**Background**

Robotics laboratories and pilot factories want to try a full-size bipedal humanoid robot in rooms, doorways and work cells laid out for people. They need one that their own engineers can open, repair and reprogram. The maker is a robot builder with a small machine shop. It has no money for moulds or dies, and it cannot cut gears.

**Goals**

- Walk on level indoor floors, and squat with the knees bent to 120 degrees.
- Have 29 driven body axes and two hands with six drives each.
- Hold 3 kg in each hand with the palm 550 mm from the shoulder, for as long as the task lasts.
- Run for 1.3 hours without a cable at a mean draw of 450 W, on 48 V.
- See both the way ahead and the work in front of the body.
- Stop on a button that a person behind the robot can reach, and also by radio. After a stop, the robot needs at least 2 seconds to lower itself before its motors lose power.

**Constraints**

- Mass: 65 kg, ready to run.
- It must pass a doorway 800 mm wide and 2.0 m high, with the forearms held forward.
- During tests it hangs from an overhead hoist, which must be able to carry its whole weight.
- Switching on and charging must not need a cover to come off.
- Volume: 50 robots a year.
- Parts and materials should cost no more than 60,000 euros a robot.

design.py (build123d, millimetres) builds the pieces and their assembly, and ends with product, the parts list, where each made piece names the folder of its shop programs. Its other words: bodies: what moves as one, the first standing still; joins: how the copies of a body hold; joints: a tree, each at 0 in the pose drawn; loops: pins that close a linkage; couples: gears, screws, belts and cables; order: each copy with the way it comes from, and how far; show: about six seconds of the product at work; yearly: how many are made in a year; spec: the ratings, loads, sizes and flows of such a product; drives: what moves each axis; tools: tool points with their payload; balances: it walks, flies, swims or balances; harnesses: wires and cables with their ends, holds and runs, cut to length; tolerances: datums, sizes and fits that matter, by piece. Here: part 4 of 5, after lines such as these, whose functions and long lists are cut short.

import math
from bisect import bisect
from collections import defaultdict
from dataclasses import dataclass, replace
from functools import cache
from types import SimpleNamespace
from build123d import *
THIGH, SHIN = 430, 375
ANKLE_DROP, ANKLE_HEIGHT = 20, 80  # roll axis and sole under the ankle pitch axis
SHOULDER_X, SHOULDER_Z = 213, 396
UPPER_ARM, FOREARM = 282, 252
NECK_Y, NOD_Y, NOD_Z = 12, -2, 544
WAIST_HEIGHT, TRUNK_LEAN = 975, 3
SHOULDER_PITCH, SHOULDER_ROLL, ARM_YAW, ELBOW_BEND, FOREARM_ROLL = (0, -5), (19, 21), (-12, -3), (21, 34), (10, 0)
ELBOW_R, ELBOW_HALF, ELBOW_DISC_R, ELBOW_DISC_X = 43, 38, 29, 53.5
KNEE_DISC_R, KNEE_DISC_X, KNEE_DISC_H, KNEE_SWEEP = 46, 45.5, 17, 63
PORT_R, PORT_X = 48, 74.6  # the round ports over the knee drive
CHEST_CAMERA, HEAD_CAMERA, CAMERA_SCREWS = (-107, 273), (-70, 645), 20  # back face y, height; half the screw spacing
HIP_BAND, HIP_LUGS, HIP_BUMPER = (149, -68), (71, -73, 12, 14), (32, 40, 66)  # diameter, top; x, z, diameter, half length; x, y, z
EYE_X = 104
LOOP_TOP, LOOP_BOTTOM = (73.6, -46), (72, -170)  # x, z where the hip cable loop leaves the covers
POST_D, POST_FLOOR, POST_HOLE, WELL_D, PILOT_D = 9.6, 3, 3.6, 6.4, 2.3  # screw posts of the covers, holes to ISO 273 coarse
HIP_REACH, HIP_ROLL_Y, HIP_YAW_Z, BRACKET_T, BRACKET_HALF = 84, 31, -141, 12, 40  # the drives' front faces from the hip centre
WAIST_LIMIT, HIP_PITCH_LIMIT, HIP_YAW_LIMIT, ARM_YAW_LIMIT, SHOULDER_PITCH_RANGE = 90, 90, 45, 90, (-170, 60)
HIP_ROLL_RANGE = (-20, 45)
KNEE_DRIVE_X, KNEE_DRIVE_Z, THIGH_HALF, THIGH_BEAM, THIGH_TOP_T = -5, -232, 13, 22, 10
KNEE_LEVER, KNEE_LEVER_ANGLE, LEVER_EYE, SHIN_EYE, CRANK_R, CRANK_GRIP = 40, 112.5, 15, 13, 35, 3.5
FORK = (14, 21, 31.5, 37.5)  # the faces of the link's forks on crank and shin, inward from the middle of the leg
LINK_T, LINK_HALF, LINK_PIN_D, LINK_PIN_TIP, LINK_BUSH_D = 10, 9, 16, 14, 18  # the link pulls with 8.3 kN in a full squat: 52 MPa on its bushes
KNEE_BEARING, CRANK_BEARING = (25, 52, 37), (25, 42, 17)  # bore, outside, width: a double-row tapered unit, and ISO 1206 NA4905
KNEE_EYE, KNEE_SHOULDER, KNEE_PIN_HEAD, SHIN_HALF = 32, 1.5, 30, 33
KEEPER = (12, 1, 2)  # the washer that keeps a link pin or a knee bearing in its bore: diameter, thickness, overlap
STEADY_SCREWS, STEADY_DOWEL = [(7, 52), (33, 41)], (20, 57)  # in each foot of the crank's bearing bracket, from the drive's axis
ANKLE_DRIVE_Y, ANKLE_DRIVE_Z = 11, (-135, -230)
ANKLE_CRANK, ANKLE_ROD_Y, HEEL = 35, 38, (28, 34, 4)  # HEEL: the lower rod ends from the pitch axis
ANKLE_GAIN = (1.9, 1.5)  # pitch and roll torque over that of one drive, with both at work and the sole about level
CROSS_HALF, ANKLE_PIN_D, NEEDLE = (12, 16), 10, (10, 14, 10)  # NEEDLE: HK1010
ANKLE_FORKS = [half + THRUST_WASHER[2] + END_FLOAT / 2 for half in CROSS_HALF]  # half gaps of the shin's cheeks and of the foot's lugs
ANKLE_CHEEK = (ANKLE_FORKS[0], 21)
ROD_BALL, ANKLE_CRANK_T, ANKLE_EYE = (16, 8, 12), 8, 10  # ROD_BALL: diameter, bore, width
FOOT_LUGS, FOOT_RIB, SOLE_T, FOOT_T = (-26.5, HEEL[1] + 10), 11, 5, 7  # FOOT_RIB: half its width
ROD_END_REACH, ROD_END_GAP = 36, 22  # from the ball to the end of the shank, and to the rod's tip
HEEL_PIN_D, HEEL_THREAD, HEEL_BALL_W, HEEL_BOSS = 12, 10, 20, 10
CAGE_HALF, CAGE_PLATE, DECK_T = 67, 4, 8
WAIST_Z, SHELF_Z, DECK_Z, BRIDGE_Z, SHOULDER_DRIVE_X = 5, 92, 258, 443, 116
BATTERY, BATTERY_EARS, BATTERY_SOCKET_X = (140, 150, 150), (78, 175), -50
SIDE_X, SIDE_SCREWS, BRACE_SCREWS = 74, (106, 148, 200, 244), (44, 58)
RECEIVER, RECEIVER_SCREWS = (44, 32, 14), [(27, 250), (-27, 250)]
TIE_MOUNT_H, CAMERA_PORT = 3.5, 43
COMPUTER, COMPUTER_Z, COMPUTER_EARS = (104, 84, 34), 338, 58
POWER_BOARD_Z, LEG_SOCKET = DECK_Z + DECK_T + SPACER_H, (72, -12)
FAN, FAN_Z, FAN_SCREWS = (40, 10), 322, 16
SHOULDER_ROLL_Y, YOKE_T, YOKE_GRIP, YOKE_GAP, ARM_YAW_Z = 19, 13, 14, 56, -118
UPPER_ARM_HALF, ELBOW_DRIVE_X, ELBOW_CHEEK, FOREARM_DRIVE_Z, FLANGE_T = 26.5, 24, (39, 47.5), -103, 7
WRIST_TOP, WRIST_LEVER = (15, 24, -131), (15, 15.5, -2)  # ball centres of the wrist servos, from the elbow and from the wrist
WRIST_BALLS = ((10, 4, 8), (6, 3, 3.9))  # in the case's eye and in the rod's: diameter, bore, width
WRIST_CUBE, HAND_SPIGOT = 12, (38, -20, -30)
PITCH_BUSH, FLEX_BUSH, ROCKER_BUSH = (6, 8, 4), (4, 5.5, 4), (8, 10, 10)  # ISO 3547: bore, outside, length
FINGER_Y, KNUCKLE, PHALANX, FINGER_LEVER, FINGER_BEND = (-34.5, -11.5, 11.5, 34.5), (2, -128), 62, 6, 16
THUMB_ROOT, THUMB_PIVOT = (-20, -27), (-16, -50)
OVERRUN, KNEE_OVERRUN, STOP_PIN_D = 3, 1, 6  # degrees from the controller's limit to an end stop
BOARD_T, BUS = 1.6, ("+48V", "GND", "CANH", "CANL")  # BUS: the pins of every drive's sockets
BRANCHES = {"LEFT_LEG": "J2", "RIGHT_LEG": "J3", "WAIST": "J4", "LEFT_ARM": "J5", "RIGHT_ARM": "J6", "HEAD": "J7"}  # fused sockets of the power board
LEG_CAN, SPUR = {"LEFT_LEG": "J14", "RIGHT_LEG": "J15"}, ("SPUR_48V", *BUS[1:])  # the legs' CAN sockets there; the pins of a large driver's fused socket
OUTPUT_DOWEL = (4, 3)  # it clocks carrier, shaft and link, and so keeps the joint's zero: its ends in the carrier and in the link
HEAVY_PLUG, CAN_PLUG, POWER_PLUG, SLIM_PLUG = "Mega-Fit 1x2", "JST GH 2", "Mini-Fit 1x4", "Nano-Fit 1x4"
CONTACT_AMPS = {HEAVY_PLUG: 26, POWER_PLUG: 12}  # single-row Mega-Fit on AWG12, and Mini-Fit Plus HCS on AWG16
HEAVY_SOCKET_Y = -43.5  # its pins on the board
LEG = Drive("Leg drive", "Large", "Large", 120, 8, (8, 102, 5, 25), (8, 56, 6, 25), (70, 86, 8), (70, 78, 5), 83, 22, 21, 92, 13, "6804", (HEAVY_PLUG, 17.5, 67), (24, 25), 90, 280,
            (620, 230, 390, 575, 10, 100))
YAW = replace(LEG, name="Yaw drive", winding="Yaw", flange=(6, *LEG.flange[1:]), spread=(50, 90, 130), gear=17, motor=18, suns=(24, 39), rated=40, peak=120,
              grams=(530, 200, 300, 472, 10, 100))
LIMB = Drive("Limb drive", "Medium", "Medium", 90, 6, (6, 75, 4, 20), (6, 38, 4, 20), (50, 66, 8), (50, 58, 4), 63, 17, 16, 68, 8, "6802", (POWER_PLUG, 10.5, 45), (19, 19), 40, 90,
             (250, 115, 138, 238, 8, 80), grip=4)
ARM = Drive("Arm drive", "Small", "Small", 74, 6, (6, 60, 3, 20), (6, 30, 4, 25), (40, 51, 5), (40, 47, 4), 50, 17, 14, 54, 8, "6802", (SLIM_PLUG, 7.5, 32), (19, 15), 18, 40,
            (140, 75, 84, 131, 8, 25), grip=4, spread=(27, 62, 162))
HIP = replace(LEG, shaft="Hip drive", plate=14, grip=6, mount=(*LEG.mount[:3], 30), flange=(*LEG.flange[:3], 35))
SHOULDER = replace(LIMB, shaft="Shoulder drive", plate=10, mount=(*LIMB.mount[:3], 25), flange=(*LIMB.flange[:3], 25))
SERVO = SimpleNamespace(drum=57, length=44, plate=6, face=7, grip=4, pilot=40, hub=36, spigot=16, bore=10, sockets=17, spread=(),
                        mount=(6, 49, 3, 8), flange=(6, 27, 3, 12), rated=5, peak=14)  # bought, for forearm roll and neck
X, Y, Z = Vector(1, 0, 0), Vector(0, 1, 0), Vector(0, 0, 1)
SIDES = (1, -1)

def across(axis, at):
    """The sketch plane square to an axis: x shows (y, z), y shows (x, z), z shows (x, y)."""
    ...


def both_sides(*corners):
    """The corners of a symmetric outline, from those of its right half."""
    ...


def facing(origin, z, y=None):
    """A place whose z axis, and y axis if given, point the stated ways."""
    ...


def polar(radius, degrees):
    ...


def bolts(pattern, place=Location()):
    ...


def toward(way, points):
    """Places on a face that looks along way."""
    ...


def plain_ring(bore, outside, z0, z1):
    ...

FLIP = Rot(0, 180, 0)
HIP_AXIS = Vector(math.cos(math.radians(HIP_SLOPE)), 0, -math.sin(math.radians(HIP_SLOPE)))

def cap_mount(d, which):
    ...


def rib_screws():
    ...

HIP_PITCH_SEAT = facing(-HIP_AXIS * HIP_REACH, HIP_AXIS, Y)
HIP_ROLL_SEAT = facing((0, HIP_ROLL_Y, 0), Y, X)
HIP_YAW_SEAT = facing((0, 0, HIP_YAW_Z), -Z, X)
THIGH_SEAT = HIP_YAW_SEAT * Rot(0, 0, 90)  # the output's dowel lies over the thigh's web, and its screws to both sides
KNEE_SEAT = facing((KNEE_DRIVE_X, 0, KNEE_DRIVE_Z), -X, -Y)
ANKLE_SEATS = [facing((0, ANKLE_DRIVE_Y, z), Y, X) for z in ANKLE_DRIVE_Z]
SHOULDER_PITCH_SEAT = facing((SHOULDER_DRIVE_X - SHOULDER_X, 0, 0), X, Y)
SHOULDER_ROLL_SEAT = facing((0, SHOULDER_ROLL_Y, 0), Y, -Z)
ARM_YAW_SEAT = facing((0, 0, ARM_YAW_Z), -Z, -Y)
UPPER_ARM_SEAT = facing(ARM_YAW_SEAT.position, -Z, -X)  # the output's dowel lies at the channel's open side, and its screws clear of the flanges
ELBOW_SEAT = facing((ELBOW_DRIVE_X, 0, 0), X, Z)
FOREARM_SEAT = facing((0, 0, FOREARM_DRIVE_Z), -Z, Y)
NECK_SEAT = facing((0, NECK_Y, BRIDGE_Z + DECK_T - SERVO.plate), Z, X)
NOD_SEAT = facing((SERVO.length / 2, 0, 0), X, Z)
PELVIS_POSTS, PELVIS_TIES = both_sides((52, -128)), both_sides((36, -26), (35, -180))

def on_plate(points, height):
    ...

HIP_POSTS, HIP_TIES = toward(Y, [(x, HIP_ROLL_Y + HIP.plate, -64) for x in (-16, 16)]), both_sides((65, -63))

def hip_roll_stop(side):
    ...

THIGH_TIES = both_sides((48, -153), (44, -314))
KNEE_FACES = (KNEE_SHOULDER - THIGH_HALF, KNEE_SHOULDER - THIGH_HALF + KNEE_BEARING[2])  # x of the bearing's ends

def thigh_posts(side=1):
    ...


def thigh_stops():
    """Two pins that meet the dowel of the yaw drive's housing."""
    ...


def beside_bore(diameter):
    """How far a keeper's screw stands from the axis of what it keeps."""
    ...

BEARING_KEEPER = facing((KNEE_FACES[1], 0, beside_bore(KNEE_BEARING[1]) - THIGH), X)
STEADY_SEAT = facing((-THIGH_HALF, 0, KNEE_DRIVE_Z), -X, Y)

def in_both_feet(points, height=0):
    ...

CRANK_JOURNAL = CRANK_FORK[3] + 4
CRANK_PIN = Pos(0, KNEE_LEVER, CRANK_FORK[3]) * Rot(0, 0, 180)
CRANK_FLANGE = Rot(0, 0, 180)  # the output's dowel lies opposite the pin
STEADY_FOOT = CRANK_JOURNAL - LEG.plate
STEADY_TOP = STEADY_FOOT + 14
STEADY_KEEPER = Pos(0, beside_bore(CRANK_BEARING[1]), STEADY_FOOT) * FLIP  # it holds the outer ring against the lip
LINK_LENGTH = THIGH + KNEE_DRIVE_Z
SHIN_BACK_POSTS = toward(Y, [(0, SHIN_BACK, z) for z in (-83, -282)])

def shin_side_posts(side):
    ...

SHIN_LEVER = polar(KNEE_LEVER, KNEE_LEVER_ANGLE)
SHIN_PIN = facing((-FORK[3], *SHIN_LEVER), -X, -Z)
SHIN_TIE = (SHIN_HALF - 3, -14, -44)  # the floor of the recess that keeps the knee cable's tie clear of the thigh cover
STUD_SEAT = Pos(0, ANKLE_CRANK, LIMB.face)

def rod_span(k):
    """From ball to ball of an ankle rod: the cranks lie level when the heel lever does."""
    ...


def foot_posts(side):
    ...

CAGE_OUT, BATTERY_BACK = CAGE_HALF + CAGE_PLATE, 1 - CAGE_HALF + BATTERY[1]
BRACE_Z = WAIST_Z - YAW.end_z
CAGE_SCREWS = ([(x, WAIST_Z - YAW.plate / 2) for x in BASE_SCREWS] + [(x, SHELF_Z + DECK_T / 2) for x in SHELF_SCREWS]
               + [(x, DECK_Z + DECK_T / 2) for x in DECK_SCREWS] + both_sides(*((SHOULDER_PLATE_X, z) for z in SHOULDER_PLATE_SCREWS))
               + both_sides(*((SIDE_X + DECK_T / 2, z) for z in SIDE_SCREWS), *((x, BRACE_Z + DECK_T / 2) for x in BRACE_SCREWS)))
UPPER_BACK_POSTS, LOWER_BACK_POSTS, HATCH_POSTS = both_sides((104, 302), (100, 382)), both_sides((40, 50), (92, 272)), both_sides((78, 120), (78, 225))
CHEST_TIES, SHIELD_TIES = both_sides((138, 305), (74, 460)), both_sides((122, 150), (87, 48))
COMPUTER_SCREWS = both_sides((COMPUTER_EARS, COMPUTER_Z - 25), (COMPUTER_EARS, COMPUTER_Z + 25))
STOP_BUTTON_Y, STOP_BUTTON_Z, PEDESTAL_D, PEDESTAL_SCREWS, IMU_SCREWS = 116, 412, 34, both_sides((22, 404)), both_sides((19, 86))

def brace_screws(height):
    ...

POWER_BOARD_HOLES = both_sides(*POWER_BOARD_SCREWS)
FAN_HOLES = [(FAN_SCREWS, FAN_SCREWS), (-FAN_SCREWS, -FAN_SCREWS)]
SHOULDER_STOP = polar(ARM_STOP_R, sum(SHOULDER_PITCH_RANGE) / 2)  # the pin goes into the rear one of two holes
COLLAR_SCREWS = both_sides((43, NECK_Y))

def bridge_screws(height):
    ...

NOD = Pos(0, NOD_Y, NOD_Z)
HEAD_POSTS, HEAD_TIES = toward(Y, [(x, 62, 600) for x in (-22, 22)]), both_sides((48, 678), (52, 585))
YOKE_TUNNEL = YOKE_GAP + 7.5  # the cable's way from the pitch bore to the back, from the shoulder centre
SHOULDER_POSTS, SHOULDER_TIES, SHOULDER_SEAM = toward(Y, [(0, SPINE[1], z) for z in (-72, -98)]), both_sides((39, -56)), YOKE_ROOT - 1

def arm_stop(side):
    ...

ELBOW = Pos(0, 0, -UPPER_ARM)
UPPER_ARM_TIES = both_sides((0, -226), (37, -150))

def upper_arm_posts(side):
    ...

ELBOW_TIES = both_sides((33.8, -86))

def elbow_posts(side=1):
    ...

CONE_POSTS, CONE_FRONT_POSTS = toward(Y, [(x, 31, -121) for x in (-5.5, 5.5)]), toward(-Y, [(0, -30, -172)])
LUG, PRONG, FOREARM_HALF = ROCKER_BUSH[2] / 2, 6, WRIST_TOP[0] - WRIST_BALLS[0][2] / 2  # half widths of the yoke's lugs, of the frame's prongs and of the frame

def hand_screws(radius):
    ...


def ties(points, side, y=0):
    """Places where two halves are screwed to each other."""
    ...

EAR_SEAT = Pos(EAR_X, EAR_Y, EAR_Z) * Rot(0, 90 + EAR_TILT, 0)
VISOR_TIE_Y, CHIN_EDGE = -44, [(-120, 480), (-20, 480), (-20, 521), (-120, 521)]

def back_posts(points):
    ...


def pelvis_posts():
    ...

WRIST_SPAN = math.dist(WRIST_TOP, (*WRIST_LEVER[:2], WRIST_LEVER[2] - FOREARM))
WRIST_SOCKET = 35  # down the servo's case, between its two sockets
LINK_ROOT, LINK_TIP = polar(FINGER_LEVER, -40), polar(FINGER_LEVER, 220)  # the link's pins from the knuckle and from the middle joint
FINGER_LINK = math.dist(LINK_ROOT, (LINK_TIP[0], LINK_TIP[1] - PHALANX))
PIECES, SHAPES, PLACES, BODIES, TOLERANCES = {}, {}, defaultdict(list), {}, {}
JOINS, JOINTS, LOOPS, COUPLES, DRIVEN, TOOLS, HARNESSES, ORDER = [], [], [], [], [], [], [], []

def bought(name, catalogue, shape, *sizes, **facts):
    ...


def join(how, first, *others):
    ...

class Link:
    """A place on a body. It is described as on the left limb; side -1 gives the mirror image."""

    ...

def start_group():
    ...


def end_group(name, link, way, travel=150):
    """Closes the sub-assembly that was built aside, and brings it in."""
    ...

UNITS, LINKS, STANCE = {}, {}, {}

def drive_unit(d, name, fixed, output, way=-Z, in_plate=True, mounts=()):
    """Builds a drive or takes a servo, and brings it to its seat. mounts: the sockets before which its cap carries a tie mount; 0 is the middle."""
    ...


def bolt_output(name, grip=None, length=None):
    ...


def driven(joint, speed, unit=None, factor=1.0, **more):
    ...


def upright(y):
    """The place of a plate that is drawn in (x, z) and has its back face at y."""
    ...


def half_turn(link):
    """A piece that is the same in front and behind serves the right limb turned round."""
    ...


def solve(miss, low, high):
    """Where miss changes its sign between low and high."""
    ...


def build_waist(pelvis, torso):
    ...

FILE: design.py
def build_thigh(word):
    roll, yaw, _, _ = STANCE[word]
    bracket = LINKS[f"{word} hip"]
    cradle = LINKS[f"{word} cradle"] = bracket.hinge(f"{word} hip roll", f"{word} hip roll link", -Y, roll, HIP_ROLL_RANGE)
    thigh = LINKS[f"{word} thigh"] = cradle.hinge(f"{word} hip yaw", f"{word} thigh", Z, yaw, (-HIP_YAW_LIMIT, HIP_YAW_LIMIT))
    bracket.put("Hip pitch bracket", HIP_AXIS, HIP_PITCH_SEAT)
    bolt_output(f"{word} hip pitch")
    start_group()
    cradle.dowel(cradle.put("Hip roll bracket"), STOP_PIN_D, 16, hip_roll_stop(1), 5, hardened=True)
    seat = cradle.at(HIP_YAW_SEAT)
    drive_unit(YAW, f"{word} hip yaw", seat, thigh.at(half_turn(thigh) * THIGH_SEAT), Z, in_plate=False)
    seat.screws(5, 20, bolts(YAW.mount), "ISO7380")
    seat.screws(4, 20, [Pos(0, 0, YAW.end_z - BRACKET_T) * at * FLIP for at in rib_screws()])
    drive_unit(HIP, f"{word} hip roll", cradle.at(HIP_ROLL_SEAT), bracket.at(facing((0, HIP_ROLL_Y, 0), Y, HIP_AXIS)), mounts=[0])
    end_group(f"{word} hip", cradle, -Y)
    bolt_output(f"{word} hip roll")
    start_group()
    frame = thigh.put("Thigh frame", place=half_turn(thigh))
    for at in thigh_stops():
        thigh.dowel(frame, STOP_PIN_D, 16, at, 5.5, hardened=True)
    end_group(f"{word} thigh frame", thigh, -Z)
    bolt_output(f"{word} hip yaw", THIGH_TOP_T, 30)
    for name, speed in (("hip pitch", 570), ("hip roll", 460), ("hip yaw", 460)):
        driven(f"{word} {name}", speed)
    return frame


def keeper(link, place, length):
    link.at(place).put("Keeper washer", travel=15)
    link.screws(4, length, [place * Pos(0, 0, KEEPER[1])], "ISO7380")


def end_washer(link, place):
    link.at(place).put("Knee washer", travel=20)
    link.screws(8, 20, [place * Pos(0, 0, 3)], "ISO7380")


def build_knee(word, frame):
    """The crank, the link and the lever on the shin make a parallelogram."""
    thigh, bend = LINKS[f"{word} thigh"], STANCE[word][2]
    knee = thigh.at(Pos(0, 0, -THIGH))
    shin = LINKS[f"{word} shin"] = knee.hinge(f"{word} knee", f"{word} shin", X, bend, (0, 135))
    crank_link = thigh.at(Pos(0, 0, KNEE_DRIVE_Z)).hinge(f"{word} knee crank", f"{word} knee crank", X, bend)
    pin_place = Pos(-(FORK[1] + FORK[2]) / 2, *SHIN_LEVER)
    link = crank_link.at(pin_place).hinge(f"{word} knee link", f"{word} knee link", X, -bend)
    LOOPS.append({"between": [link.body, shin.body], "at": shin.at(pin_place).point(), "axis": shin.way(*X)})
    output = crank_link.at(facing((KNEE_DRIVE_X, 0, 0), -X, (0, *SHIN_LEVER)))
    drive_unit(LEG, f"{word} knee crank", thigh.at(KNEE_SEAT), output.at(CRANK_FLANGE))
    crank_copy = output.put(output.handed("knee crank"), Z, travel=40)
    output.screws(*LEG.flange[2:], bolts(LEG.flange, Pos(0, 0, LEG.face + CRANK_GRIP)), "ISO7380", [Z * 80, Y * 200])
    driven(f"{word} knee", 690, f"{word} knee crank")
    seat = facing((KNEE_FACES[0], 0, 0), X)
    cup, cone = knee.add("Knee bearing cup", seat), shin.add("Knee bearing cone", seat)
    knee.step([cup, cone], X, 50)
    join("press", frame, cup)
    keeper(thigh, BEARING_KEEPER, 8)
    shin_frame = shin.put(shin.handed("shin frame"), -Z)
    join("press", shin.put("Knee pin", -X, facing((0, 0, 0), X), 80), shin_frame, cone)
    end_washer(shin, facing((SHIN_HALF, 0, 0), X))
    bar = link.at(facing((LINK_T / 2, 0, 0), -X, -Z))
    start_group()
    join("press", bar.put("Knee link"), *(bar.put("Link bush", Z, Pos(0, y), 20) for y in (0, LINK_LENGTH)))
    end_group(f"{word} knee link", thigh, -Y, 60)
    for pin, fork in ((output.at(CRANK_PIN), crank_copy), (shin.at(SHIN_PIN), shin_frame)):
        join("press", fork, pin.put("Link pin", travel=30))
        keeper(pin, Pos(0, beside_bore(LINK_PIN_D)), 6)
    steady = thigh.at(STEADY_SEAT)
    for at in in_both_feet([STEADY_DOWEL]):
        steady.dowel(frame, 8, 16, at, 16 - (LEG.plate - 1))
    start_group()
    bracket = steady.put("Knee crank bracket")
    rings = [steady.add("Crank bearing outer ring", Pos(0, 0, STEADY_FOOT)), output.add("Crank bearing inner ring", Pos(0, 0, CRANK_JOURNAL))]
    steady.step(rings, -Z, 50)
    keeper(steady, STEADY_KEEPER, 8)
    end_group(f"{word} crank bracket", steady, Z, 50)
    for holder, ring in zip((bracket, crank_copy), rings):
        join("press", holder, ring)
    steady.screws(5, 50, in_both_feet(STEADY_SCREWS, STEADY_TOP))
    end_washer(output, Pos(0, 0, CRANK_JOURNAL + CRANK_BEARING[2]))


def build_ankle(word):
    """Two cranks work the heel through rods: together they pitch the foot, against each other they roll it."""
    shin, pitch = LINKS[f"{word} shin"], STANCE[word][3]
    ankle = shin.at(Pos(0, 0, -SHIN))
    # The whole roll is free from -45 to 20 of pitch; beyond, the controller narrows it to 10 at -58 and to nothing at 42
    cross = ankle.hinge(f"{word} ankle pitch", f"{word} ankle cross", X, pitch, (-58, 42))
    foot = LINKS[f"{word} foot"] = cross.at(Pos(0, 0, -ANKLE_DROP)).hinge(f"{word} ankle roll", f"{word} foot", Y, 0, (-20, 20)).at(Pos(0, 0, ANKLE_DROP))
    for side in SIDES:
        join("glue", copy_on(f"{word} shin", shin.handed("shin frame")), ankle.put("Thrust washer", -Z, facing((side * ANKLE_FORKS[0], 0, 0), X * -side), 40))
    start_group()
    block = cross.put("Ankle cross")
    for side in SIDES:
        join("press", block, cross.put("Needle bearing", X * side, facing((side * (CROSS_HALF[0] - 0.5), 0, 0), X * -side), 20),
             cross.put("Needle bearing", Y * side, facing((0, side * (CROSS_HALF[1] - 0.5), -ANKLE_DROP), Y * -side), 20))
    end_group(f"{word} ankle cross", ankle, -Z, 40)
    pitch_pin = ankle.at(facing((-ANKLE_CHEEK[1], 0, 0), X, -Y))
    join("snap", pitch_pin.put("Ankle pitch pin", -Z, travel=50), pitch_pin.put("Pin clip", Y, Pos(0, 0, 2 * ANKLE_CHEEK[1] + 0.15), 20))
    start_group()
    plate = foot.put("Foot plate")
    join("glue", plate, foot.put("Sole", -Z, Pos(0, 0, -ANKLE_HEIGHT)))
    for side in SIDES:
        join("glue", plate, foot.put("Thrust washer", X, facing((0, side * ANKLE_FORKS[1], -ANKLE_DROP), Y * -side), 40))
    foot.put("Foot cover")
    for side in SIDES:
        cover_screws(foot, foot_posts(side))
    end_group(f"{word} foot", foot, -Z, 60)
    roll_pin = foot.at(facing((0, FOOT_LUGS[0], -ANKLE_DROP), Y, X))
    join("snap", roll_pin.put("Ankle roll pin", -Z, travel=80), roll_pin.put("Pin clip", Y, Pos(0, 0, FOOT_LUGS[1] - FOOT_LUGS[0] + 0.15), 20))
    rods = []
    for k, (side, level, rod_piece) in enumerate(((1, "upper", "Long ankle rod"), (-1, "lower", "Short ankle rod"))):
        name, heel, centre = f"{word} {level} ankle crank", (side * HEEL[0], *HEEL[1:]), Pos(0, 0, ANKLE_DRIVE_Z[k])
        low = (Pos(0, 0, -SHIN) * Rot(pitch, 0, 0) * Pos(heel)).position

        def crank_pin(angle):
            return (centre * Rot(0, angle, 0) * Pos(side * ANKLE_CRANK, ANKLE_ROD_Y, 0)).position

        angle = solve(lambda a: (crank_pin(a) - low).length - rod_span(k), -80, 80)
        crank_link = shin.at(centre).hinge(name, name, Y, angle)
        output = crank_link.at(facing((0, ANKLE_DRIVE_Y, 0), Y, X * side))
        drive_unit(LIMB, name, shin.at(ANKLE_SEATS[k]), output)
        start_group()
        join("press", output.put("Ankle crank"), output.put("Ankle crank stud", -Z, STUD_SEAT, 40))
        end_group(name, output, Z, 40)
        bolt_output(name)
        down = (low - crank_pin(angle)).normalized()
        rods.append((name, k, rod_piece, side, heel, output, shin.at(facing(crank_pin(angle), down, Y - down * down.Y))))
    for name, k, rod_piece, side, heel, output, top in rods:
        rod = Link(name.replace("crank", "rod"), top.frame, top.side)
        JOINTS.append({"name": rod.body, "type": "ball", "on": name, "moves": rod.body, "at": rod.point(), "axis": rod.way(*Z)})
        LOOPS.append({"between": [rod.body, foot.body], "type": "ball", "at": foot.point(*heel)})
        ball_z = ANKLE_ROD_Y - ANKLE_DRIVE_Y
        start_group()
        rod.put(rod_piece, place=Pos(0, 0, rod_span(k) / 2))
        for end, piece, ball in ((rod.at(Rot(0, 0, 90)), "Rod end", output.add("Rod end ball", Pos(0, ANKLE_CRANK, ball_z))),
                                 (rod.at(Pos(0, 0, rod_span(k)) * FLIP), "Heel rod end", foot.add("Heel rod end ball", facing(heel, X)))):
            end.put("Thin nut M8", -Z, Pos(0, 0, ROD_END_REACH) * Rot(0, 0, 90), 30)
            end.step([end.add(piece), ball], -Z, 30)
        end_group(rod.body, output, Z, 40)
        output.put("Thin nut M8, thread lock", Z, Pos(0, ANKLE_CRANK, ball_z + ROD_BALL[2] / 2), 15)
    for side in SIDES:
        foot.put("Heel spacer", Y, facing((side * FOOT_RIB, *HEEL[1:]), X * side), 45)
    foot.put("Heel pin", X, facing((0, *HEEL[1:]), X), 100)
    for side in SIDES:
        foot.put("Lock nut M10", X * side, facing((side * (HEEL[0] + HEEL_BALL_W / 2), *HEEL[1:]), X * side), 15)
    driven(f"{word} ankle pitch", 460, f"{word} upper ankle crank", ANKLE_GAIN[0], **{"with": f"{word} ankle roll"})
    driven(f"{word} ankle roll", 460, f"{word} lower ankle crank", ANKLE_GAIN[1], **{"with": f"{word} ankle pitch"})


def build_torso(torso):
    for side in SIDES:
        torso.put("Waist brace", Z, Pos(0, 0, BRACE_Z) * half_turn(torso.on(side)), 30)
    torso.screws(4, 16, brace_screws(BRACE_Z + DECK_T))
    start_group()
    torso.put("Cage front plate", place=upright(-CAGE_HALF))
    torso.put("Camera spacer", -Y, Pos(0, 0, CHEST_CAMERA[1]))
    torso.step([torso.add(piece, Pos(0, *CHEST_CAMERA)) for piece in ("Chest camera", "Camera window")], -Y)
    torso.screws(4, 45, toward(Y, [(side * CAMERA_SCREWS, -CAGE_HALF, CHEST_CAMERA[1]) for side in SIDES]))
    torso.put("Inertial unit", -Y, upright(-CAGE_OUT) * Pos(0, IMU_SCREWS[0][1]))
    torso.screws(3, 8, toward(-Y, [(x, -CAGE_OUT - 4, z) for x, z in IMU_SCREWS]))
    end_group("cage front", torso, -Y)
    torso.put("Battery shelf", Y, Pos(0, 0, SHELF_Z))
    start_group()
    torso.put("Electronics deck", place=Pos(0, 0, DECK_Z))
    torso.step([torso.add("Board spacer", at) for at in on_plate(POWER_BOARD_HOLES, DECK_Z + DECK_T)], Z)
    torso.put("Power board", Z, Pos(0, 0, POWER_BOARD_Z))
    torso.screws(3, 12, on_plate(POWER_BOARD_HOLES, POWER_BOARD_Z + BOARD_T))
    end_group("power deck", torso, Y)
    for x in (SIDE_X, -SIDE_X - DECK_T):
        torso.put("Cage side plate", Y, across("x", x).location)
    torso.put("Stop receiver", -X, facing((-SIDE_X - DECK_T, 0, RECEIVER_SCREWS[0][1]), -X, Z), 30)
    torso.screws(3, 8, toward(-X, [(-SIDE_X - DECK_T - 2, y, z) for y, z in RECEIVER_SCREWS]))
    for i, (side, word) in enumerate(zip(SIDES, ("left", "right"))):
        shoulder = torso.on(side).at(Pos(SHOULDER_X, 0, SHOULDER_Z))
        yoke = LINKS[f"{word} yoke"] = shoulder.hinge(f"{word} shoulder pitch", f"{word} shoulder yoke", X, SHOULDER_PITCH[i], SHOULDER_PITCH_RANGE)
        plate = shoulder.at(facing(SHOULDER_PITCH_SEAT.position, X, Z))
        start_group()
        shoulder.dowel(plate.put("Shoulder plate"), STOP_PIN_D, 12, facing((SHOULDER_PITCH_SEAT.position.X + LIMB.plate, *SHOULDER_STOP), X), 12 - LIMB.plate, hardened=True)
        drive_unit(LIMB, f"{word} shoulder pitch", shoulder.at(SHOULDER_PITCH_SEAT), yoke.at(SHOULDER_PITCH_SEAT), mounts=[-1])
        seat = plate.at(Pos(0, FAN_Z - SHOULDER_Z, LIMB.plate - DECK_T) * FLIP)
        seat.put("Fan")
        seat.screws(3, 16, on_plate(FAN_HOLES, FAN[1]))
        end_group(f"{word} shoulder plate", shoulder, Y)
    torso.put("Cage back plate", Y, upright(CAGE_OUT))
    for side, piece in zip(SIDES, ("Motion computer", "Vision computer")):
        torso.screws(4, 12, toward(Y * side, [(x, side * CAGE_OUT, z) for x, z in CAGE_SCREWS]), "ISO7380")
        torso.put(piece, Y * side, facing((0, side * CAGE_OUT, COMPUTER_Z), Y * side, Z))
        torso.screws(3, 8, toward(Y * side, [(x, side * (CAGE_OUT + 4), z) for x, z in COMPUTER_SCREWS]))
    start_group()
    torso.put("Stop pedestal")
    torso.put("Stop button", Y, facing((0, STOP_BUTTON_Y, STOP_BUTTON_Z), Y))
    torso.put("Stop button nut", -Y, facing((0, STOP_BUTTON_Y - 8, STOP_BUTTON_Z), Y), 50)
    end_group("stop button", torso, Y)
    torso.screws(3, 8, toward(Y, [(x, CAGE_OUT + 4, z) for x, z in PEDESTAL_SCREWS]))


def build_head(torso):
    neck = LINKS["neck"] = torso.at(Pos(0, NECK_Y, BRIDGE_Z)).hinge("neck yaw", "neck", Z, 0, (-60, 60)).at(Pos(0, -NECK_Y, -BRIDGE_Z))
    nod = neck.at(NOD).hinge("neck pitch", "head", X, 0, (-30, 30))
    head = LINKS["head"] = nod.at(NOD.inverse())
    start_group()
    torso.put("Shoulder bridge")
    drive_unit(SERVO, "neck yaw", torso.at(NECK_SEAT), neck.at(NECK_SEAT))
    torso.put("Neck collar")
    torso.screws(2.9, 16, [at * FLIP for at in on_plate(COLLAR_SCREWS, BRIDGE_Z)], "TAPPING")
    end_group("shoulder bridge", torso, Z)
    torso.screws(4, 12, bridge_screws(BRIDGE_Z + DECK_T - 4))
    for side, turn in zip(SIDES, (55, 0)):
        torso.put("Lifting eye", Z, Pos(side * EYE_X, 0, BRIDGE_Z + DECK_T) * Rot(0, 0, turn), 20)
    neck.put("Neck post")
    bolt_output("neck yaw", FLANGE_T)
    drive_unit(SERVO, "neck pitch", neck.at(NOD * NOD_SEAT), nod.at(NOD_SEAT))
    head.put("Head frame", X)
    bolt_output("neck pitch", FLANGE_T)
    head.step([head.add(piece, Pos(0, *HEAD_CAMERA)) for piece in ("Head camera", "Camera window")], -Y)
    head.screws(4, 12, toward(Y, [(side * CAMERA_SCREWS, HEAD_CAMERA[0] + 6, HEAD_CAMERA[1]) for side in SIDES]))
    for name in ("neck yaw", "neck pitch"):
        driven(name, 170)


def build_arm(word, i):
    yoke = LINKS[f"{word} yoke"]
    shoulder = LINKS[f"{word} shoulder"] = yoke.hinge(f"{word} shoulder roll", f"{word} shoulder", -Y, SHOULDER_ROLL[i], (-10, 130))
    arm = LINKS[f"{word} upper arm"] = shoulder.hinge(f"{word} arm yaw", f"{word} upper arm", Z, ARM_YAW[i], (-ARM_YAW_LIMIT, ARM_YAW_LIMIT))
    elbow = LINKS[f"{word} elbow"] = arm.at(ELBOW).hinge(f"{word} elbow", f"{word} elbow fork", -X, ELBOW_BEND[i], (0, 125))
    forearm = LINKS[f"{word} forearm"] = elbow.hinge(f"{word} forearm roll", f"{word} forearm", Z, FOREARM_ROLL[i], (-90, 90))
    yoke.put("Shoulder yoke", X, SHOULDER_PITCH_SEAT)
    bolt_output(f"{word} shoulder pitch", YOKE_GRIP, 30)
    start_group()
    shoulder.dowel(shoulder.put("Shoulder link"), STOP_PIN_D, 12, arm_stop(-1), 12 - ARM.plate, hardened=True)
    drive_unit(ARM, f"{word} arm yaw", shoulder.at(ARM_YAW_SEAT), arm.at(UPPER_ARM_SEAT), [Z * -(ARM.face + OUTPUT_DOWEL[1] + 0.4), Y * 100], mounts=[1])
    drive_unit(SHOULDER, f"{word} shoulder roll", shoulder.at(SHOULDER_ROLL_SEAT), yoke.at(facing((0, SHOULDER_ROLL_Y, 0), Y, X)), mounts=[1])
    end_group(f"{word} shoulder", shoulder, -Y)
    bolt_output(f"{word} shoulder roll")
    arm.put("Upper arm link", -Z, half_turn(arm))
    bolt_output(f"{word} arm yaw", FLANGE_T)
    drive_unit(ARM, f"{word} elbow", arm.at(ELBOW * ELBOW_SEAT), elbow.at(ELBOW_SEAT), mounts=[1])
    wire_shoulder(word)
    fit_halves(arm, "Upper arm back cover", "Upper arm front cover", upper_arm_posts(1), UPPER_ARM_TIES)
    cover_screws(arm, upper_arm_posts(-1))
    start_group()
    elbow.put("Elbow link", place=half_turn(elbow))
    drive_unit(SERVO, f"{word} forearm roll", elbow.at(FOREARM_SEAT), forearm.at(FOREARM_SEAT))
    end_group(f"{word} elbow fork", elbow, X)
    bolt_output(f"{word} elbow", FLANGE_T)
    frame = forearm.put("Forearm frame", -Z)
    bolt_output(f"{word} forearm roll", FLANGE_T)
    for name in ("shoulder pitch", "shoulder roll", "arm yaw", "elbow"):
        driven(f"{word} {name}", 230)
    driven(f"{word} forearm roll", 340)
    return frame


def build_wrist(word, frame):
    """A cardan joint that two linear servos work: together they pitch the hand, against each other they flex it."""
    forearm = LINKS[f"{word} forearm"]
    # Each axis alone goes to 45; both at once stay within a cone of 38
    cross = forearm.at(Pos(0, 0, -FOREARM)).hinge(f"{word} wrist pitch", f"{word} wrist cross", X, 0, (-45, 45))
    hand = LINKS[f"{word} hand"] = cross.hinge(f"{word} wrist flex", f"{word} hand", Y, 0, (-45, 45))
    lever = hand.at(Pos(0, *WRIST_LEVER[1:]))
    rocker = lever.hinge(f"{word} wrist rocker", f"{word} wrist rocker", X, math.degrees(math.asin((WRIST_LEVER[1] - WRIST_TOP[1]) / WRIST_SPAN)))
    lug, along = WRIST_CUBE / 2 + 0.1, facing((0, 0, 0), X, Y)
    for side in SIDES:
        join("press", frame, forearm.put("Wrist pitch bush", X * side, facing((side * lug, 0, -FOREARM), X * side), 15))
    cube = cross.put("Wrist cross", -Z)
    cross.put("Wrist pitch pin", X, along, 30)
    start_group()
    yoke = hand.put("Wrist yoke")
    for side, way in ((1, [Y * -6, Z * 15]), (-1, -Y)):
        join("press", yoke, hand.put("Wrist bush", way, facing((0, side * lug, 0), Y * side), 20))
    join("press", yoke, lever.put("Wrist rocker bush", X, along * Pos(0, 0, -LUG), 20))
    shaft = rocker.put("Wrist rocker", -X, along, 35)
    join("snap", shaft, rocker.put("Rocker ring", Y, along * Pos(0, 0, LUG + 0.1), 15))
    end_group(f"{word} wrist yoke", hand, -Z, 40)
    cross.dowel(cube, FLEX_BUSH[0], 20, facing((0, -WRIST_CUBE / 2, 0), -Y), 10 - WRIST_CUBE / 2, hardened=True, fit="h6")
    for side, axis, other in ((1, "pitch", "flex"), (-1, "flex", "pitch")):
        name = f"{word} {'outer' if side > 0 else 'inner'} wrist servo"
        top, low = Vector(side * WRIST_TOP[0], *WRIST_TOP[1:]), Vector(side * WRIST_LEVER[0], *WRIST_LEVER[1:]) - Z * FOREARM
        down = (low - top).normalized()
        case = LINKS[name] = Link(name, forearm.at(facing(top, down, Y - down * down.Y)).frame, forearm.side)
        rod = Link(f"{name} rod", case.at(Pos(0, 0, WRIST_SPAN) * FLIP).frame, forearm.side)
        # The outer eye leads the rocker by its fork; the inner one tilts on its ball by a few degrees
        eye_joint = {"type": "hinge", "axis": rocker.way(*Y)} if side > 0 else {"type": "ball", "axis": case.way(*Z)}
        JOINTS.append({"name": f"{name} eye", "on": rocker.body, "moves": rod.body, "at": rod.point(), **eye_joint})
        JOINTS.append({"name": name, "type": "slide", "on": rod.body, "moves": name, "at": case.point(z=70), "axis": case.way(*Z)})
        LOOPS.append({"between": [name, forearm.body], "type": "ball", "at": case.point()})
        pair = [case.add("Wrist servo case"), rod.add("Wrist servo rod", Rot(0, 0, 90))]
        balls = [forearm.add("Wrist servo ball", facing(top, X)), rocker.add("Wrist servo rod ball", facing((low.X, 0, 0), Y))]
        forearm.step(pair + balls, X * side, 40)
        forearm.screws(WRIST_BALLS[0][1], 16, [facing(top + X * side * WRIST_BALLS[0][2] / 2, X * side)])
        rocker.dowel(shaft, WRIST_BALLS[1][1], ROCKER_BUSH[0], facing((low.X, ROCKER_BUSH[0] / 2, 0), Y), 0, hardened=True)
        UNITS[name] = {"by": pair}
        DRIVEN.append({"joint": f"{word} wrist {axis}", "by": pair, "rated": 5, "peak": 14, "speed": 340, "with": f"{word} wrist {other}"})


FINGERS = ("index", "middle", "ring", "little")


def build_hand(word):
    # The six servos lie inside the bought hand: each drive names the case that holds it and the part that it moves
    hand = LINKS[f"{word} hand"]
    parts = [hand.add(hand.handed("hand back")), hand.add(hand.handed("palm"))]
    root, turn = Vector(LINK_ROOT[0], 0, LINK_ROOT[1]), half_turn(hand)

    def tip_pin(curl):
        return (Rot(0, FINGER_BEND, 0) * Pos(0, 0, -PHALANX) * Rot(0, curl, 0) * Pos(LINK_TIP[0], 0, LINK_TIP[1])).position

    curl = solve(lambda a: (tip_pin(a) - root).length - FINGER_LINK, -5, 60)
    for finger, y in zip(FINGERS, FINGER_Y):
        name, knuckle = f"{word} {finger} finger", hand.at(Pos(KNUCKLE[0], y, KNUCKLE[1]))
        phalanx = knuckle.hinge(name, name, Y, FINGER_BEND, (0, 80))
        tip = phalanx.at(Pos(0, 0, -PHALANX)).hinge(f"{name} tip", f"{name} tip", Y, curl)
        link = knuckle.at(facing(root, tip_pin(curl) - root, Y)).hinge(f"{name} link", f"{name} link", Y)
        LOOPS.append({"between": [link.body, tip.body], "at": link.point(z=FINGER_LINK), "axis": link.way(*Y)})
        parts += [phalanx.add("Finger phalanx", turn), tip.add("Finger tip", turn), link.add("Finger link", turn)]
        DRIVEN.append({"joint": name, "by": [parts[0], parts[-3]], "rated": 1.2, "peak": 2, "speed": 200})
    base = hand.at(Pos(*THUMB_ROOT, 0)).hinge(f"{word} thumb swing", f"{word} thumb base", Z, 0, (0, 75))
    thumb = base.at(Pos(THUMB_PIVOT[0], 0, THUMB_PIVOT[1])).hinge(f"{word} thumb bend", f"{word} thumb", -Y, 0, (-30, 10))
    parts += [base.add("Thumb base", turn), *(thumb.add(piece, turn) for piece in ("Thumb ball", "Thumb phalanx", "Thumb tip"))]
    DRIVEN.append({"joint": f"{word} thumb swing", "by": [parts[1], parts[-4]], "rated": 1, "peak": 1.5, "speed": 130})
    DRIVEN.append({"joint": f"{word} thumb bend", "by": parts[-4:-2], "rated": 1.8, "peak": 3, "speed": 130})
    hand.step(parts, -Z, 50)
    for at in hand_screws(26):
        hand.screws(3, 12, [at])
    TOOLS.append({"on": parts[1], "at": hand.point(-26, 0, -90), "payload_kg": 3})


def cover_screws(link, places, standard="ISO7380", path=None):
    link.screws(*((2.9, 9.5) if standard == "TAPPING" else (3, 8)), [at * Pos(0, 0, POST_FLOOR) for at in places], standard, path)


def fit_back(link, piece, posts):
    cover = link.put(piece, Y)
    cover_screws(link, posts)
    return cover


def fit_front(link, piece, tie_points, seam=0):
    link.put(piece, -Y)
    cover_screws(link, ties(tie_points, 1, seam), "TAPPING")


def fit_halves(link, back, front, posts, tie_points, seam=0):
    rear = fit_back(link, back, posts)
    fit_front(link, front, tie_points, seam)
    return rear


def cover_leg(word):
    cradle, thigh, shin = (LINKS[f"{word} {name}"] for name in ("cradle", "thigh", "shin"))
    join("glue", fit_back(cradle, cradle.handed("hip back cover"), HIP_POSTS), cradle.put("Hip bumper", Z, Pos(HIP_BUMPER), 10))
    rear = fit_back(thigh, thigh.handed("thigh back cover"), thigh_posts())
    wire_hip_loop(word)
    fit_front(cradle, cradle.handed("hip front cover"), HIP_TIES)
    fit_front(thigh, thigh.handed("thigh front cover"), THIGH_TIES)
    for side, cap in zip(SIDES, ("Thigh port cap", "Inner thigh port cap")):
        join("glue", rear, thigh.put(cap, X * side, facing((side * PORT_X, 0, KNEE_DRIVE_Z), X * side), 20),
             thigh.put("Knee disc", X * side, facing((side * KNEE_DISC_X, 0, -THIGH), X * side), 20))
    shin.put("Shin back cover", Y)
    cover_screws(shin, SHIN_BACK_POSTS)
    front = shin.put("Shin front cover", -Y)
    for side in SIDES:
        cover_screws(shin, shin_side_posts(side), path=[X * side * 60, Y * -150])
    for piece in ("Upper shin insert", "Lower shin insert"):
        join("glue", front, shin.put(piece, -Y, Pos(0, -0.6, 0), 20))


def cover_arm(word):
    shoulder, elbow = LINKS[f"{word} shoulder"], LINKS[f"{word} elbow"]
    fit_halves(shoulder, shoulder.handed("shoulder back cover"), "Shoulder front cover", SHOULDER_POSTS, SHOULDER_TIES, SHOULDER_SEAM)
    rear = fit_halves(elbow, "Elbow back cover", "Elbow front cover", elbow_posts(), ELBOW_TIES)
    for side in SIDES:
        join("glue", rear, elbow.put("Elbow disc", X * side, facing((side * ELBOW_DISC_X, 0, 0), X * side), 15))


def cover_trunk(pelvis, torso):
    fit_halves(pelvis, "Pelvis back cover", "Pelvis front cover", pelvis_posts(), PELVIS_TIES)
    fit_halves(torso, "Lower back cover", "Abdomen shield", back_posts(LOWER_BACK_POSTS), SHIELD_TIES)
    fit_halves(torso, "Upper back cover", "Chest cover", back_posts(UPPER_BACK_POSTS), CHEST_TIES)
    torso.put("Battery hatch", Y)
    cover_screws(torso, back_posts(HATCH_POSTS))
    head = LINKS["head"]
    shell = head.put("Head shell", Y)
    cover_screws(head, HEAD_POSTS)
    join("glue", head.put("Visor", -Y), head.put("Chin cover", [Z * -16, Y * -100]))
    cover_screws(head, ties(HEAD_TIES, 1, VISOR_TIE_Y), "TAPPING")
    for side in SIDES:
        join("glue", shell, head.on(side).put("Ear disc", X, EAR_SEAT, 20))

def build_robot():
    pelvis = LINKS["pelvis"] = Link("pelvis", Pos(0, 0, WAIST_HEIGHT) * Rot(0, TRUNK_LEAN, 0))
    torso = LINKS["torso"] = pelvis.hinge("waist yaw", "torso", Z, 0, (-WAIST_LIMIT, WAIST_LIMIT))
    build_waist(pelvis, torso)
    for word in ("left", "right"):
        build_knee(word, build_thigh(word))
        build_ankle(word)
        wire_leg(word)
    build_torso(torso)
    build_head(torso)
    for i, word in enumerate(("left", "right")):
        build_wrist(word, build_arm(word, i))
        wire_forearm(word)
        LINKS[f"{word} forearm"].put("Forearm cone", -Z, travel=180)
        for posts in (CONE_POSTS, CONE_FRONT_POSTS):
            cover_screws(LINKS[f"{word} forearm"], posts)
        build_hand(word)
    torso.put("Battery", Y)
    torso.screws(3, 8, toward(Y, [(x, CAGE_OUT + 4.5, z) for x, z in both_sides(BATTERY_EARS)]))
    wire_trunk()
    for word in ("left", "right"):
        cover_leg(word)
        cover_arm(word)
    cover_trunk(pelvis, torso)


# Rails
#   Pack, 48 V, 60 A fuse, SB50 and 10 mm2: from the battery, whose button switches the robot on and off, to the power board and its two converters.
#   Stop loop, 1 A fuse: through the radio receiver and the stop button to the precharge and the relay's coil. When either opens, the motion computer
#   sees it and lowers the robot into a crouch; a capacitor holds the coil for about three seconds, and then the relay cuts every motor (stop category 1).
#   Drive bus, 48 V, behind the relay. Each fuse suits the thinnest wire and contact behind it:
#   legs 25 A each (AWG12, Mega-Fit; 1.2 kW without end, twice that for some seconds), and a 10 A fuse on the knee's board for the ankles (AWG16, Mini-Fit);
#   waist and arms 5 A each and head 3 A (AWG22, Nano-Fit).
#   At half speed, knee and hip pitch draw 21 A at their rated torque, and the knee alone 35 A at its peak.
#   The motion computer shares each branch's current among its drives; top speed is the unloaded one.
#   12 V, 5 A: first converter, for the motion computer and both fans (0.5 A fuse). 12 V, 5 A: second converter, for the vision computer and, over coax, both cameras.
# Each motor, with its rotor and output encoders, has its own driver: a board in the drive, or that of its servo. There are no brakes.
# Power and one CAN bus for each branch go from socket to socket as a twisted quad, with 120 ohms in the computer and in the last unit.
# Where it turns in a drive's bore, its cores lie loose between a hold on each link:
#   legs: hip pitch, hip roll, hip yaw, the outside loop, knee, upper and lower ankle drive
#   arms: shoulder pitch, shoulder roll, arm yaw, elbow, forearm roll, outer and inner wrist servo, hand
#   waist: waist yaw, inertial unit. head: neck yaw, neck pitch
# Wire for power, wire for CAN, amps without end; all that cross a joint are fine-stranded
MIDDLE_WIRE, LIGHT_WIRE, FINE_WIRE = "AWG16 PTFE flex", "AWG22 PTFE flex", "AWG26 PTFE flex"
LEG_BUS, SHIN_BUS, WAIST_BUS = ("AWG12 PTFE flex", FINE_WIRE, 22), (MIDDLE_WIRE, LIGHT_WIRE, 7), (MIDDLE_WIRE, FINE_WIRE, 3.5)
ARM_BUS, HAND_BUS, IMU_BUS = ((LIGHT_WIRE, LIGHT_WIRE, amps) for amps in (4, 1.5, 0.1))
BUNDLES = {"Large": 5.8, "Medium": 2.8, "Small": 2.8}
SPIRALS = {"Large": [(15, 36, 13), (4, 42, 20), (-4, 30, 28), (-3, 12, 29), (0, 1, 16)], "Medium": [(8, 29, 9.5), (-3, 31, 10), (-9, 20, 11), (-5, 7, 11), (0, 1, 6)],
           "Small": [(5, 27, 9), (-4, 27, 8), (-8, 18, 8), (-5, 7, 9), (0, 1, 5)]}
FORK_REACH, FORK_HEIGHT = 41.4, 8  # a leg cable forks so far before a socket's pins, and so high over its board
LOOSE, TIE_TO_FORK, TAILS = "loose", 22.5, (12, 28)  # TAILS: from the fork to the power plug and to the CAN plug


def harness(name, ends, way, cover=None, twisted=False, **content):
    """One cable between two ends, laid at this step of the order. way: free lengths, points and holds in turn."""
    ends, holds, runs = dict(zip("ab", ends)), {}, [["a"]]
    for item in way:
        if isinstance(item, dict):
            holds[key := f"hold {len(holds) + 1}"] = item
            runs[-1].append(key)
            runs.append([key])
        else:
            runs[-1].append(item)
    runs[-1].append("b")
    for key, run, k in (("a", runs[0], 0), ("b", runs[-1], -1)):
        if "can" in ends[key]:
            run[k] = fork = f"{key} fork"
            ends[f"{key}_can"], holds[fork] = ends[key].pop("can")
            runs += [[end, length, LOOSE, fork] for end, length in zip((key, f"{key}_can"), TAILS)]
    covers = [cover if cover and k == 1 else "twisted" if twisted and LOOSE not in run else None for k, run in enumerate(runs)]
    runs = [{"via": run, "cover": kind} if kind else [item for item in run if item != LOOSE] for run, kind in zip(runs, covers)]
    HARNESSES.append({"name": name, "after": ORDER[-1]["put"][0], "ends": ends, "holds": holds, "runs": runs, **content})


def bus_cable(name, first, second, way, bus, nets=BUS, cover=None):
    power, signal, amps = bus
    cores = [(f"{power} red", amps), (f"{power} black", amps), (f"{signal} yellow", 0.05), (f"{signal} green", 0.05)]
    pins = [[f"{key}_can.{k - 1}" if k > 1 and "can" in end else f"{key}.{k + 1}" for key, end in zip("ab", (first, second))] for k in range(len(BUS))]
    harness(name, (first, second), way, cover, twisted=True,
            wires=[[net if net == BUS[k] else f"{net}>{BUS[k]}", *pins[k], *core] for k, (net, core) in enumerate(zip(nets, cores))])


def feeder(branch, second, way, bus, **more):
    if branch in LEG_CAN:
        flank, (x, y) = LINKS["torso"].on(1 if branch == "LEFT_LEG" else -1), LEG_SOCKET
        fork = {"at": flank.point(x + FORK_REACH, y, POWER_BOARD_Z + BOARD_T + FORK_HEIGHT), "along": flank.way(*X)}
        more = {**more, "amps": CONTACT_AMPS[HEAVY_PLUG], "can": (power_socket(LEG_CAN[branch], **more), fork)}
    bus_cable(branch.lower().replace("_", " ") + " feeder", power_socket(BRANCHES[branch], **more), second, way, bus,
              (f"{branch}_48V", "GND", f"{branch}_CANH", f"{branch}_CANL"))


def pair_of_wires(name, ref, second, way, nets, size, amps):
    harness(name, (power_socket(ref), second), way,
            wires=[[net, f"a.{k}", f"b.{k}", f"{size} {'black' if net == 'GND' else 'red'}", amps] for k, net in enumerate(nets, 1)])


def power_socket(ref, **more):
    return {"board": "Power board-1", "ref": ref, "keyed": "each cable reaches only sockets that are wired like its own", **more}


def plug(link, copy, kind, at, out, row=X, **more):
    return {"on": copy, "by": kind, "at": link.point(*at), "out": link.way(*out), "row": link.way(*row), **more}


def socket(name, which, threaded=False, on_bench=False):
    """One of a drive's two sockets, 1 or -1, or the fused one of a large drive, 0. threaded: the contacts go into their housing after the cable has passed a bore.
    on_bench: it is plugged before the drive is built in."""
    unit, more = UNITS[name], {"keyed": "both sockets are wired alike", **({"fitted_in_place": True} if threaded else {})}
    if on_bench:
        more["after"] = unit["cap"]
    if "board" in unit:
        ref, can = {1: ("J1", "J4"), -1: ("J2", "J5"), 0: ("J3", None)}[which * unit["at"].side]
        end, kind = {"board": unit["board"], **more}, unit["size"].plug[0] if which else POWER_PLUG
        rating = {"amps": CONTACT_AMPS[kind]} if kind in CONTACT_AMPS else {}
        fork = {"at": behind(name, (which * unit["size"].plug[1], HEAVY_SOCKET_Y + FORK_REACH, FORK_HEIGHT))[0], "along": unit["at"].way(*Y)}
        return {**end, "ref": ref, **rating, **({"can": ({**end, "ref": can}, fork)} if kind == HEAVY_PLUG else {})}
    if "size" in unit:
        return plug(unit["at"], unit["by"][0], SLIM_PLUG, (0, which * SERVO.sockets, -SERVO.length), -Z, **more)
    return plug(LINKS[name], unit["by"][0], SLIM_PLUG, (0, -9, WRIST_SOCKET + 9 * which), -Y, **more)


def lead(link, *points):
    return [LINKS[link].point(*point) for point in points]


def behind(name, *points):
    """Points over a drive's board: across, along the wires, height."""
    unit = UNITS[name]
    return [unit["at"].point(x, y, unit["size"].board_z - BOARD_T - h) for x, y, h in points]


def through_bore(name, which):
    """From the tie on a drive's cap, or from a servo's socket, in a curl to the hollow shaft and through it."""
    link, d = UNITS[name]["at"], UNITS[name]["size"]
    if d is SERVO:
        return [LOOSE, link.point(0, which * d.sockets / 2, -d.length - 12), link.point(z=-d.length), link.point(z=d.face - 4)]
    return [LOOSE, *behind(name, *((which * x, y, h) for x, y, h in SPIRALS[d.family]), (0, 0, -2)), link.point(z=d.face - 8)]


def tie(name, holder, at, normal, along, bundle, way=None):
    """Bonds a tie mount to a face of the holder."""
    place = facing(at, normal, along)
    link, mount = LINKS[name].at(place), LINKS[name].put("Tie mount", way or normal, place, 6)
    join("glue", holder, mount)
    return {"tie": mount, "at": link.point(z=TIE_MOUNT_H + bundle / 2), "along": link.way(*Y)}


def cap_tie(name, which, on_bench=False):
    """It keeps a joint's twist and pull off the drive's plug."""
    unit = UNITS[name]
    link, mount = unit["at"].at(cap_mount(unit["size"], which)), unit["mounts"][which]
    return {"tie": mount, "at": link.point(z=TIE_MOUNT_H + BUNDLES[unit["size"].family] / 2), "along": link.way(*Y), **({"after": mount} if on_bench else {})}


def wedged(name, holder, at, along, bundle, groove):
    """Grips the cable in a slit rubber sleeve, which is bonded into a groove of the holder."""
    link, piece = LINKS[name].at(facing(at, along)), f"Cable sleeve {groove}"
    bought(piece, f"slit silicone cable sleeve {bundle:g} x {groove} x 8", plain_ring, bundle, groove, -4, 4, material="rubber", finish="black rubber", grams=0.2)
    sleeve = link.put(piece, travel=25)
    join("glue", holder, sleeve)
    return {"by": sleeve, "at": link.point(), "along": link.way(*Z)}


def copy_on(name, piece):
    return next(copy for copy in BODIES[LINKS[name].body] if copy.startswith(piece))


def wire_leg(word):
    hip, cradle, thigh, shin, pitch, roll, yaw, knee, upper, lower = (f"{word} {name}" for name in (
        "hip", "cradle", "thigh", "shin", "hip pitch", "hip roll", "hip yaw", "knee crank", "upper ankle crank", "lower ankle crank"))
    bus_cable(f"{roll} cable", socket(pitch, 1, on_bench=True), socket(roll, 1, True),
              [TIE_TO_FORK, cap_tie(pitch, 1, True),
               205, *through_bore(pitch, 1), *lead(hip, HIP_AXIS * -70 - Y * 8), wedged(hip, copy_on(hip, "Hip pitch bracket"), HIP_AXIS * -68 - Y * 22, -Y, BUNDLES["Large"], 8),
               115, *lead(hip, HIP_AXIS * -65 - Y * 40, HIP_AXIS * -48 - Y * 51), *lead(cradle, (-20, -50, 8), (2, -46, 1)), cap_tie(roll, 0),
               75, *behind(roll, (2, 34, 10), (11, 39, 9), (20, 30, 8), (18, 8, 7))], LEG_BUS)
    bus_cable(f"{yaw} cable", socket(roll, -1), socket(yaw, -1, on_bench=True),
              [90, *lead(cradle, (0, -40, -21), (9, -44, -40), (14, -42, -62), (12, -26, -74), (-2, -18, -79))], LEG_BUS)
    bus_cable(f"{word} upper ankle cable", socket(knee, 0), socket(upper, 1),
              [100, *lead(thigh, (65.5, 8, -235), (66.8, -2, -250), (66.8, -4, -272), (65, -2, -293)), tie(thigh, UNITS[knee]["housing"], (46, 0, KNEE_DRIVE_Z - LEG.drum / 2), -Z, X, 5),
               199, *lead(thigh, (32, 0, -308), (34, -8, -375), (36, -18, -425)), tie(shin, copy_on(shin, LINKS[shin].handed("shin frame")), SHIN_TIE, X, Z, 5),
               125, *lead(shin, (36.5, -21, -62), (33, -40, -86), (26, -51, -106), (12, -50, -122))], SHIN_BUS, SPUR)
    bus_cable(f"{word} lower ankle cable", socket(upper, -1), socket(lower, 1),
              [135, *lead(shin, (12, -50, -148), (24, -51.5, -165), (24, -51.5, -200), (12, -50, -217))], SHIN_BUS)


def wire_hip_loop(word):
    cradle, thigh, grips = f"{word} cradle", f"{word} thigh", []
    rim = Vector(0, *polar(1, 117))
    on_drum = (Vector(48, 0, KNEE_DRIVE_Z) + rim * LEG.drum / 2, rim, X.cross(rim))
    for name, (x, z) in ((cradle, LOOP_TOP), (thigh, LOOP_BOTTOM)):
        link = LINKS[name]
        grips.append({"by": link.put("Loop grommet", -Y, facing((x, 0, z), X), 100), "at": link.point(x - 1, 0, z), "along": link.way(*X)})
    bus_cable(f"{word} hip loop", socket(f"{word} hip yaw", 1, on_bench=True), socket(f"{word} knee crank", -1),
              [90, *lead(cradle, (20, 14, -74), (44, 4, -60), (58, 0, -48)), grips[0],
               212, *lead(cradle, (112, 6, -55), (138, 12, -105), (112, 2, -160)), grips[1],
               46, *lead(thigh, (56, -5, -167), (50, -18, -169)), tie(thigh, UNITS[f"{word} knee crank"]["housing"], *on_drum, BUNDLES["Large"], [rim * 4, Y * -200]),
               95, *lead(thigh, (57, -41, -181), (65, -46, -193), (67, -36, -210), (66.5, -12, -215))], LEG_BUS, cover="conduit 7")


def wire_shoulder(word):
    yoke, shoulder, arm, pitch, roll, yaw, elbow = (f"{word} {name}" for name in ("yoke", "shoulder", "upper arm", "shoulder pitch", "shoulder roll", "arm yaw", "elbow"))
    bus_cable(f"{roll} cable", socket(pitch, -1), socket(roll, 1, True),
              [24, cap_tie(pitch, -1), 220, *through_bore(pitch, -1), *lead(yoke, (-75, 0, 0), (-66, 6, 0), (-YOKE_TUNNEL, 20, 0), (-62, 34, 0), (-52, 39, 0)),
               wedged(yoke, copy_on(yoke, "Shoulder yoke"), (-34, 37.5, 0), X, 2.8, 7),
               180, *lead(yoke, (-12, 40, 0), (-2, 34, 0)), *through_bore(roll, 1)[::-1], cap_tie(roll, 1), 24], ARM_BUS)
    bus_cable(f"{yaw} cable", socket(roll, -1), socket(yaw, -1), [125, *lead(shoulder, (-10, -43, -18), (-10, -43, -45), (-9, -28, -58), (-8, -10, -61))], ARM_BUS)
    bus_cable(f"{elbow} cable", socket(yaw, 1, True), socket(elbow, -1),
              [26, cap_tie(yaw, 1), 180, *through_bore(yaw, 1), *lead(arm, (1, 0, -136), (12, 0, -158)), tie(arm, copy_on(arm, "Upper arm link"), (ELBOW_DRIVE_X, 0, -178), -X, Z, 3, [X * -50, Y * -200]),
               145, *lead(arm, (8, 0, -202), (-20, 0, -218), (-32, -4, -240), (-32.5, -7, -265))], ARM_BUS)


def wire_forearm(word):
    elbow, forearm, roll, outer, inner = (f"{word} {name}" for name in ("elbow", "forearm", "forearm roll", "outer wrist servo", "inner wrist servo"))
    frame, hand = copy_on(forearm, "Forearm frame"), LINKS[f"{word} hand"]
    bus_cable(f"{roll} cable", socket(elbow, 1, True), socket(roll, 1),
              [26, cap_tie(elbow, 1), 155, *through_bore(elbow, 1), *lead(elbow, (41, 0, -4)), wedged(elbow, copy_on(elbow, "Elbow link"), (ELBOW_CHEEK[1] - 1.5, 0, -24), -Z, 2.8, 5),
               75, *lead(elbow, (42, 0, -43), (32, 6, -50), (12, 17, -47))], ARM_BUS)
    bus_cable(f"{outer} cable", socket(roll, -1, True), socket(outer, -1), [150, *through_bore(roll, -1), *lead(forearm, (1, -2, -125), (9, -8, -145), (14, 0, -157))], HAND_BUS)
    bus_cable(f"{inner} cable", socket(outer, 1), socket(inner, -1), [55, *lead(forearm, (10, -4, -173), (0, -8, -167), (-10, -3, -160))], HAND_BUS)
    cuff = hand.handed("hand back-1")
    bus_cable(f"{word} hand cable", socket(inner, 1), plug(hand, cuff, SLIM_PLUG, (0, -22.7, HAND_SPIGOT[1]), Z, after=cuff),
              [42, *lead(forearm, (-17, -4, -179)), tie(forearm, frame, (-FOREARM_HALF, -11, -203), -X, Z, 3), 88, *lead(forearm, (-17, -14, -228), (-8, -17, -250))], HAND_BUS)
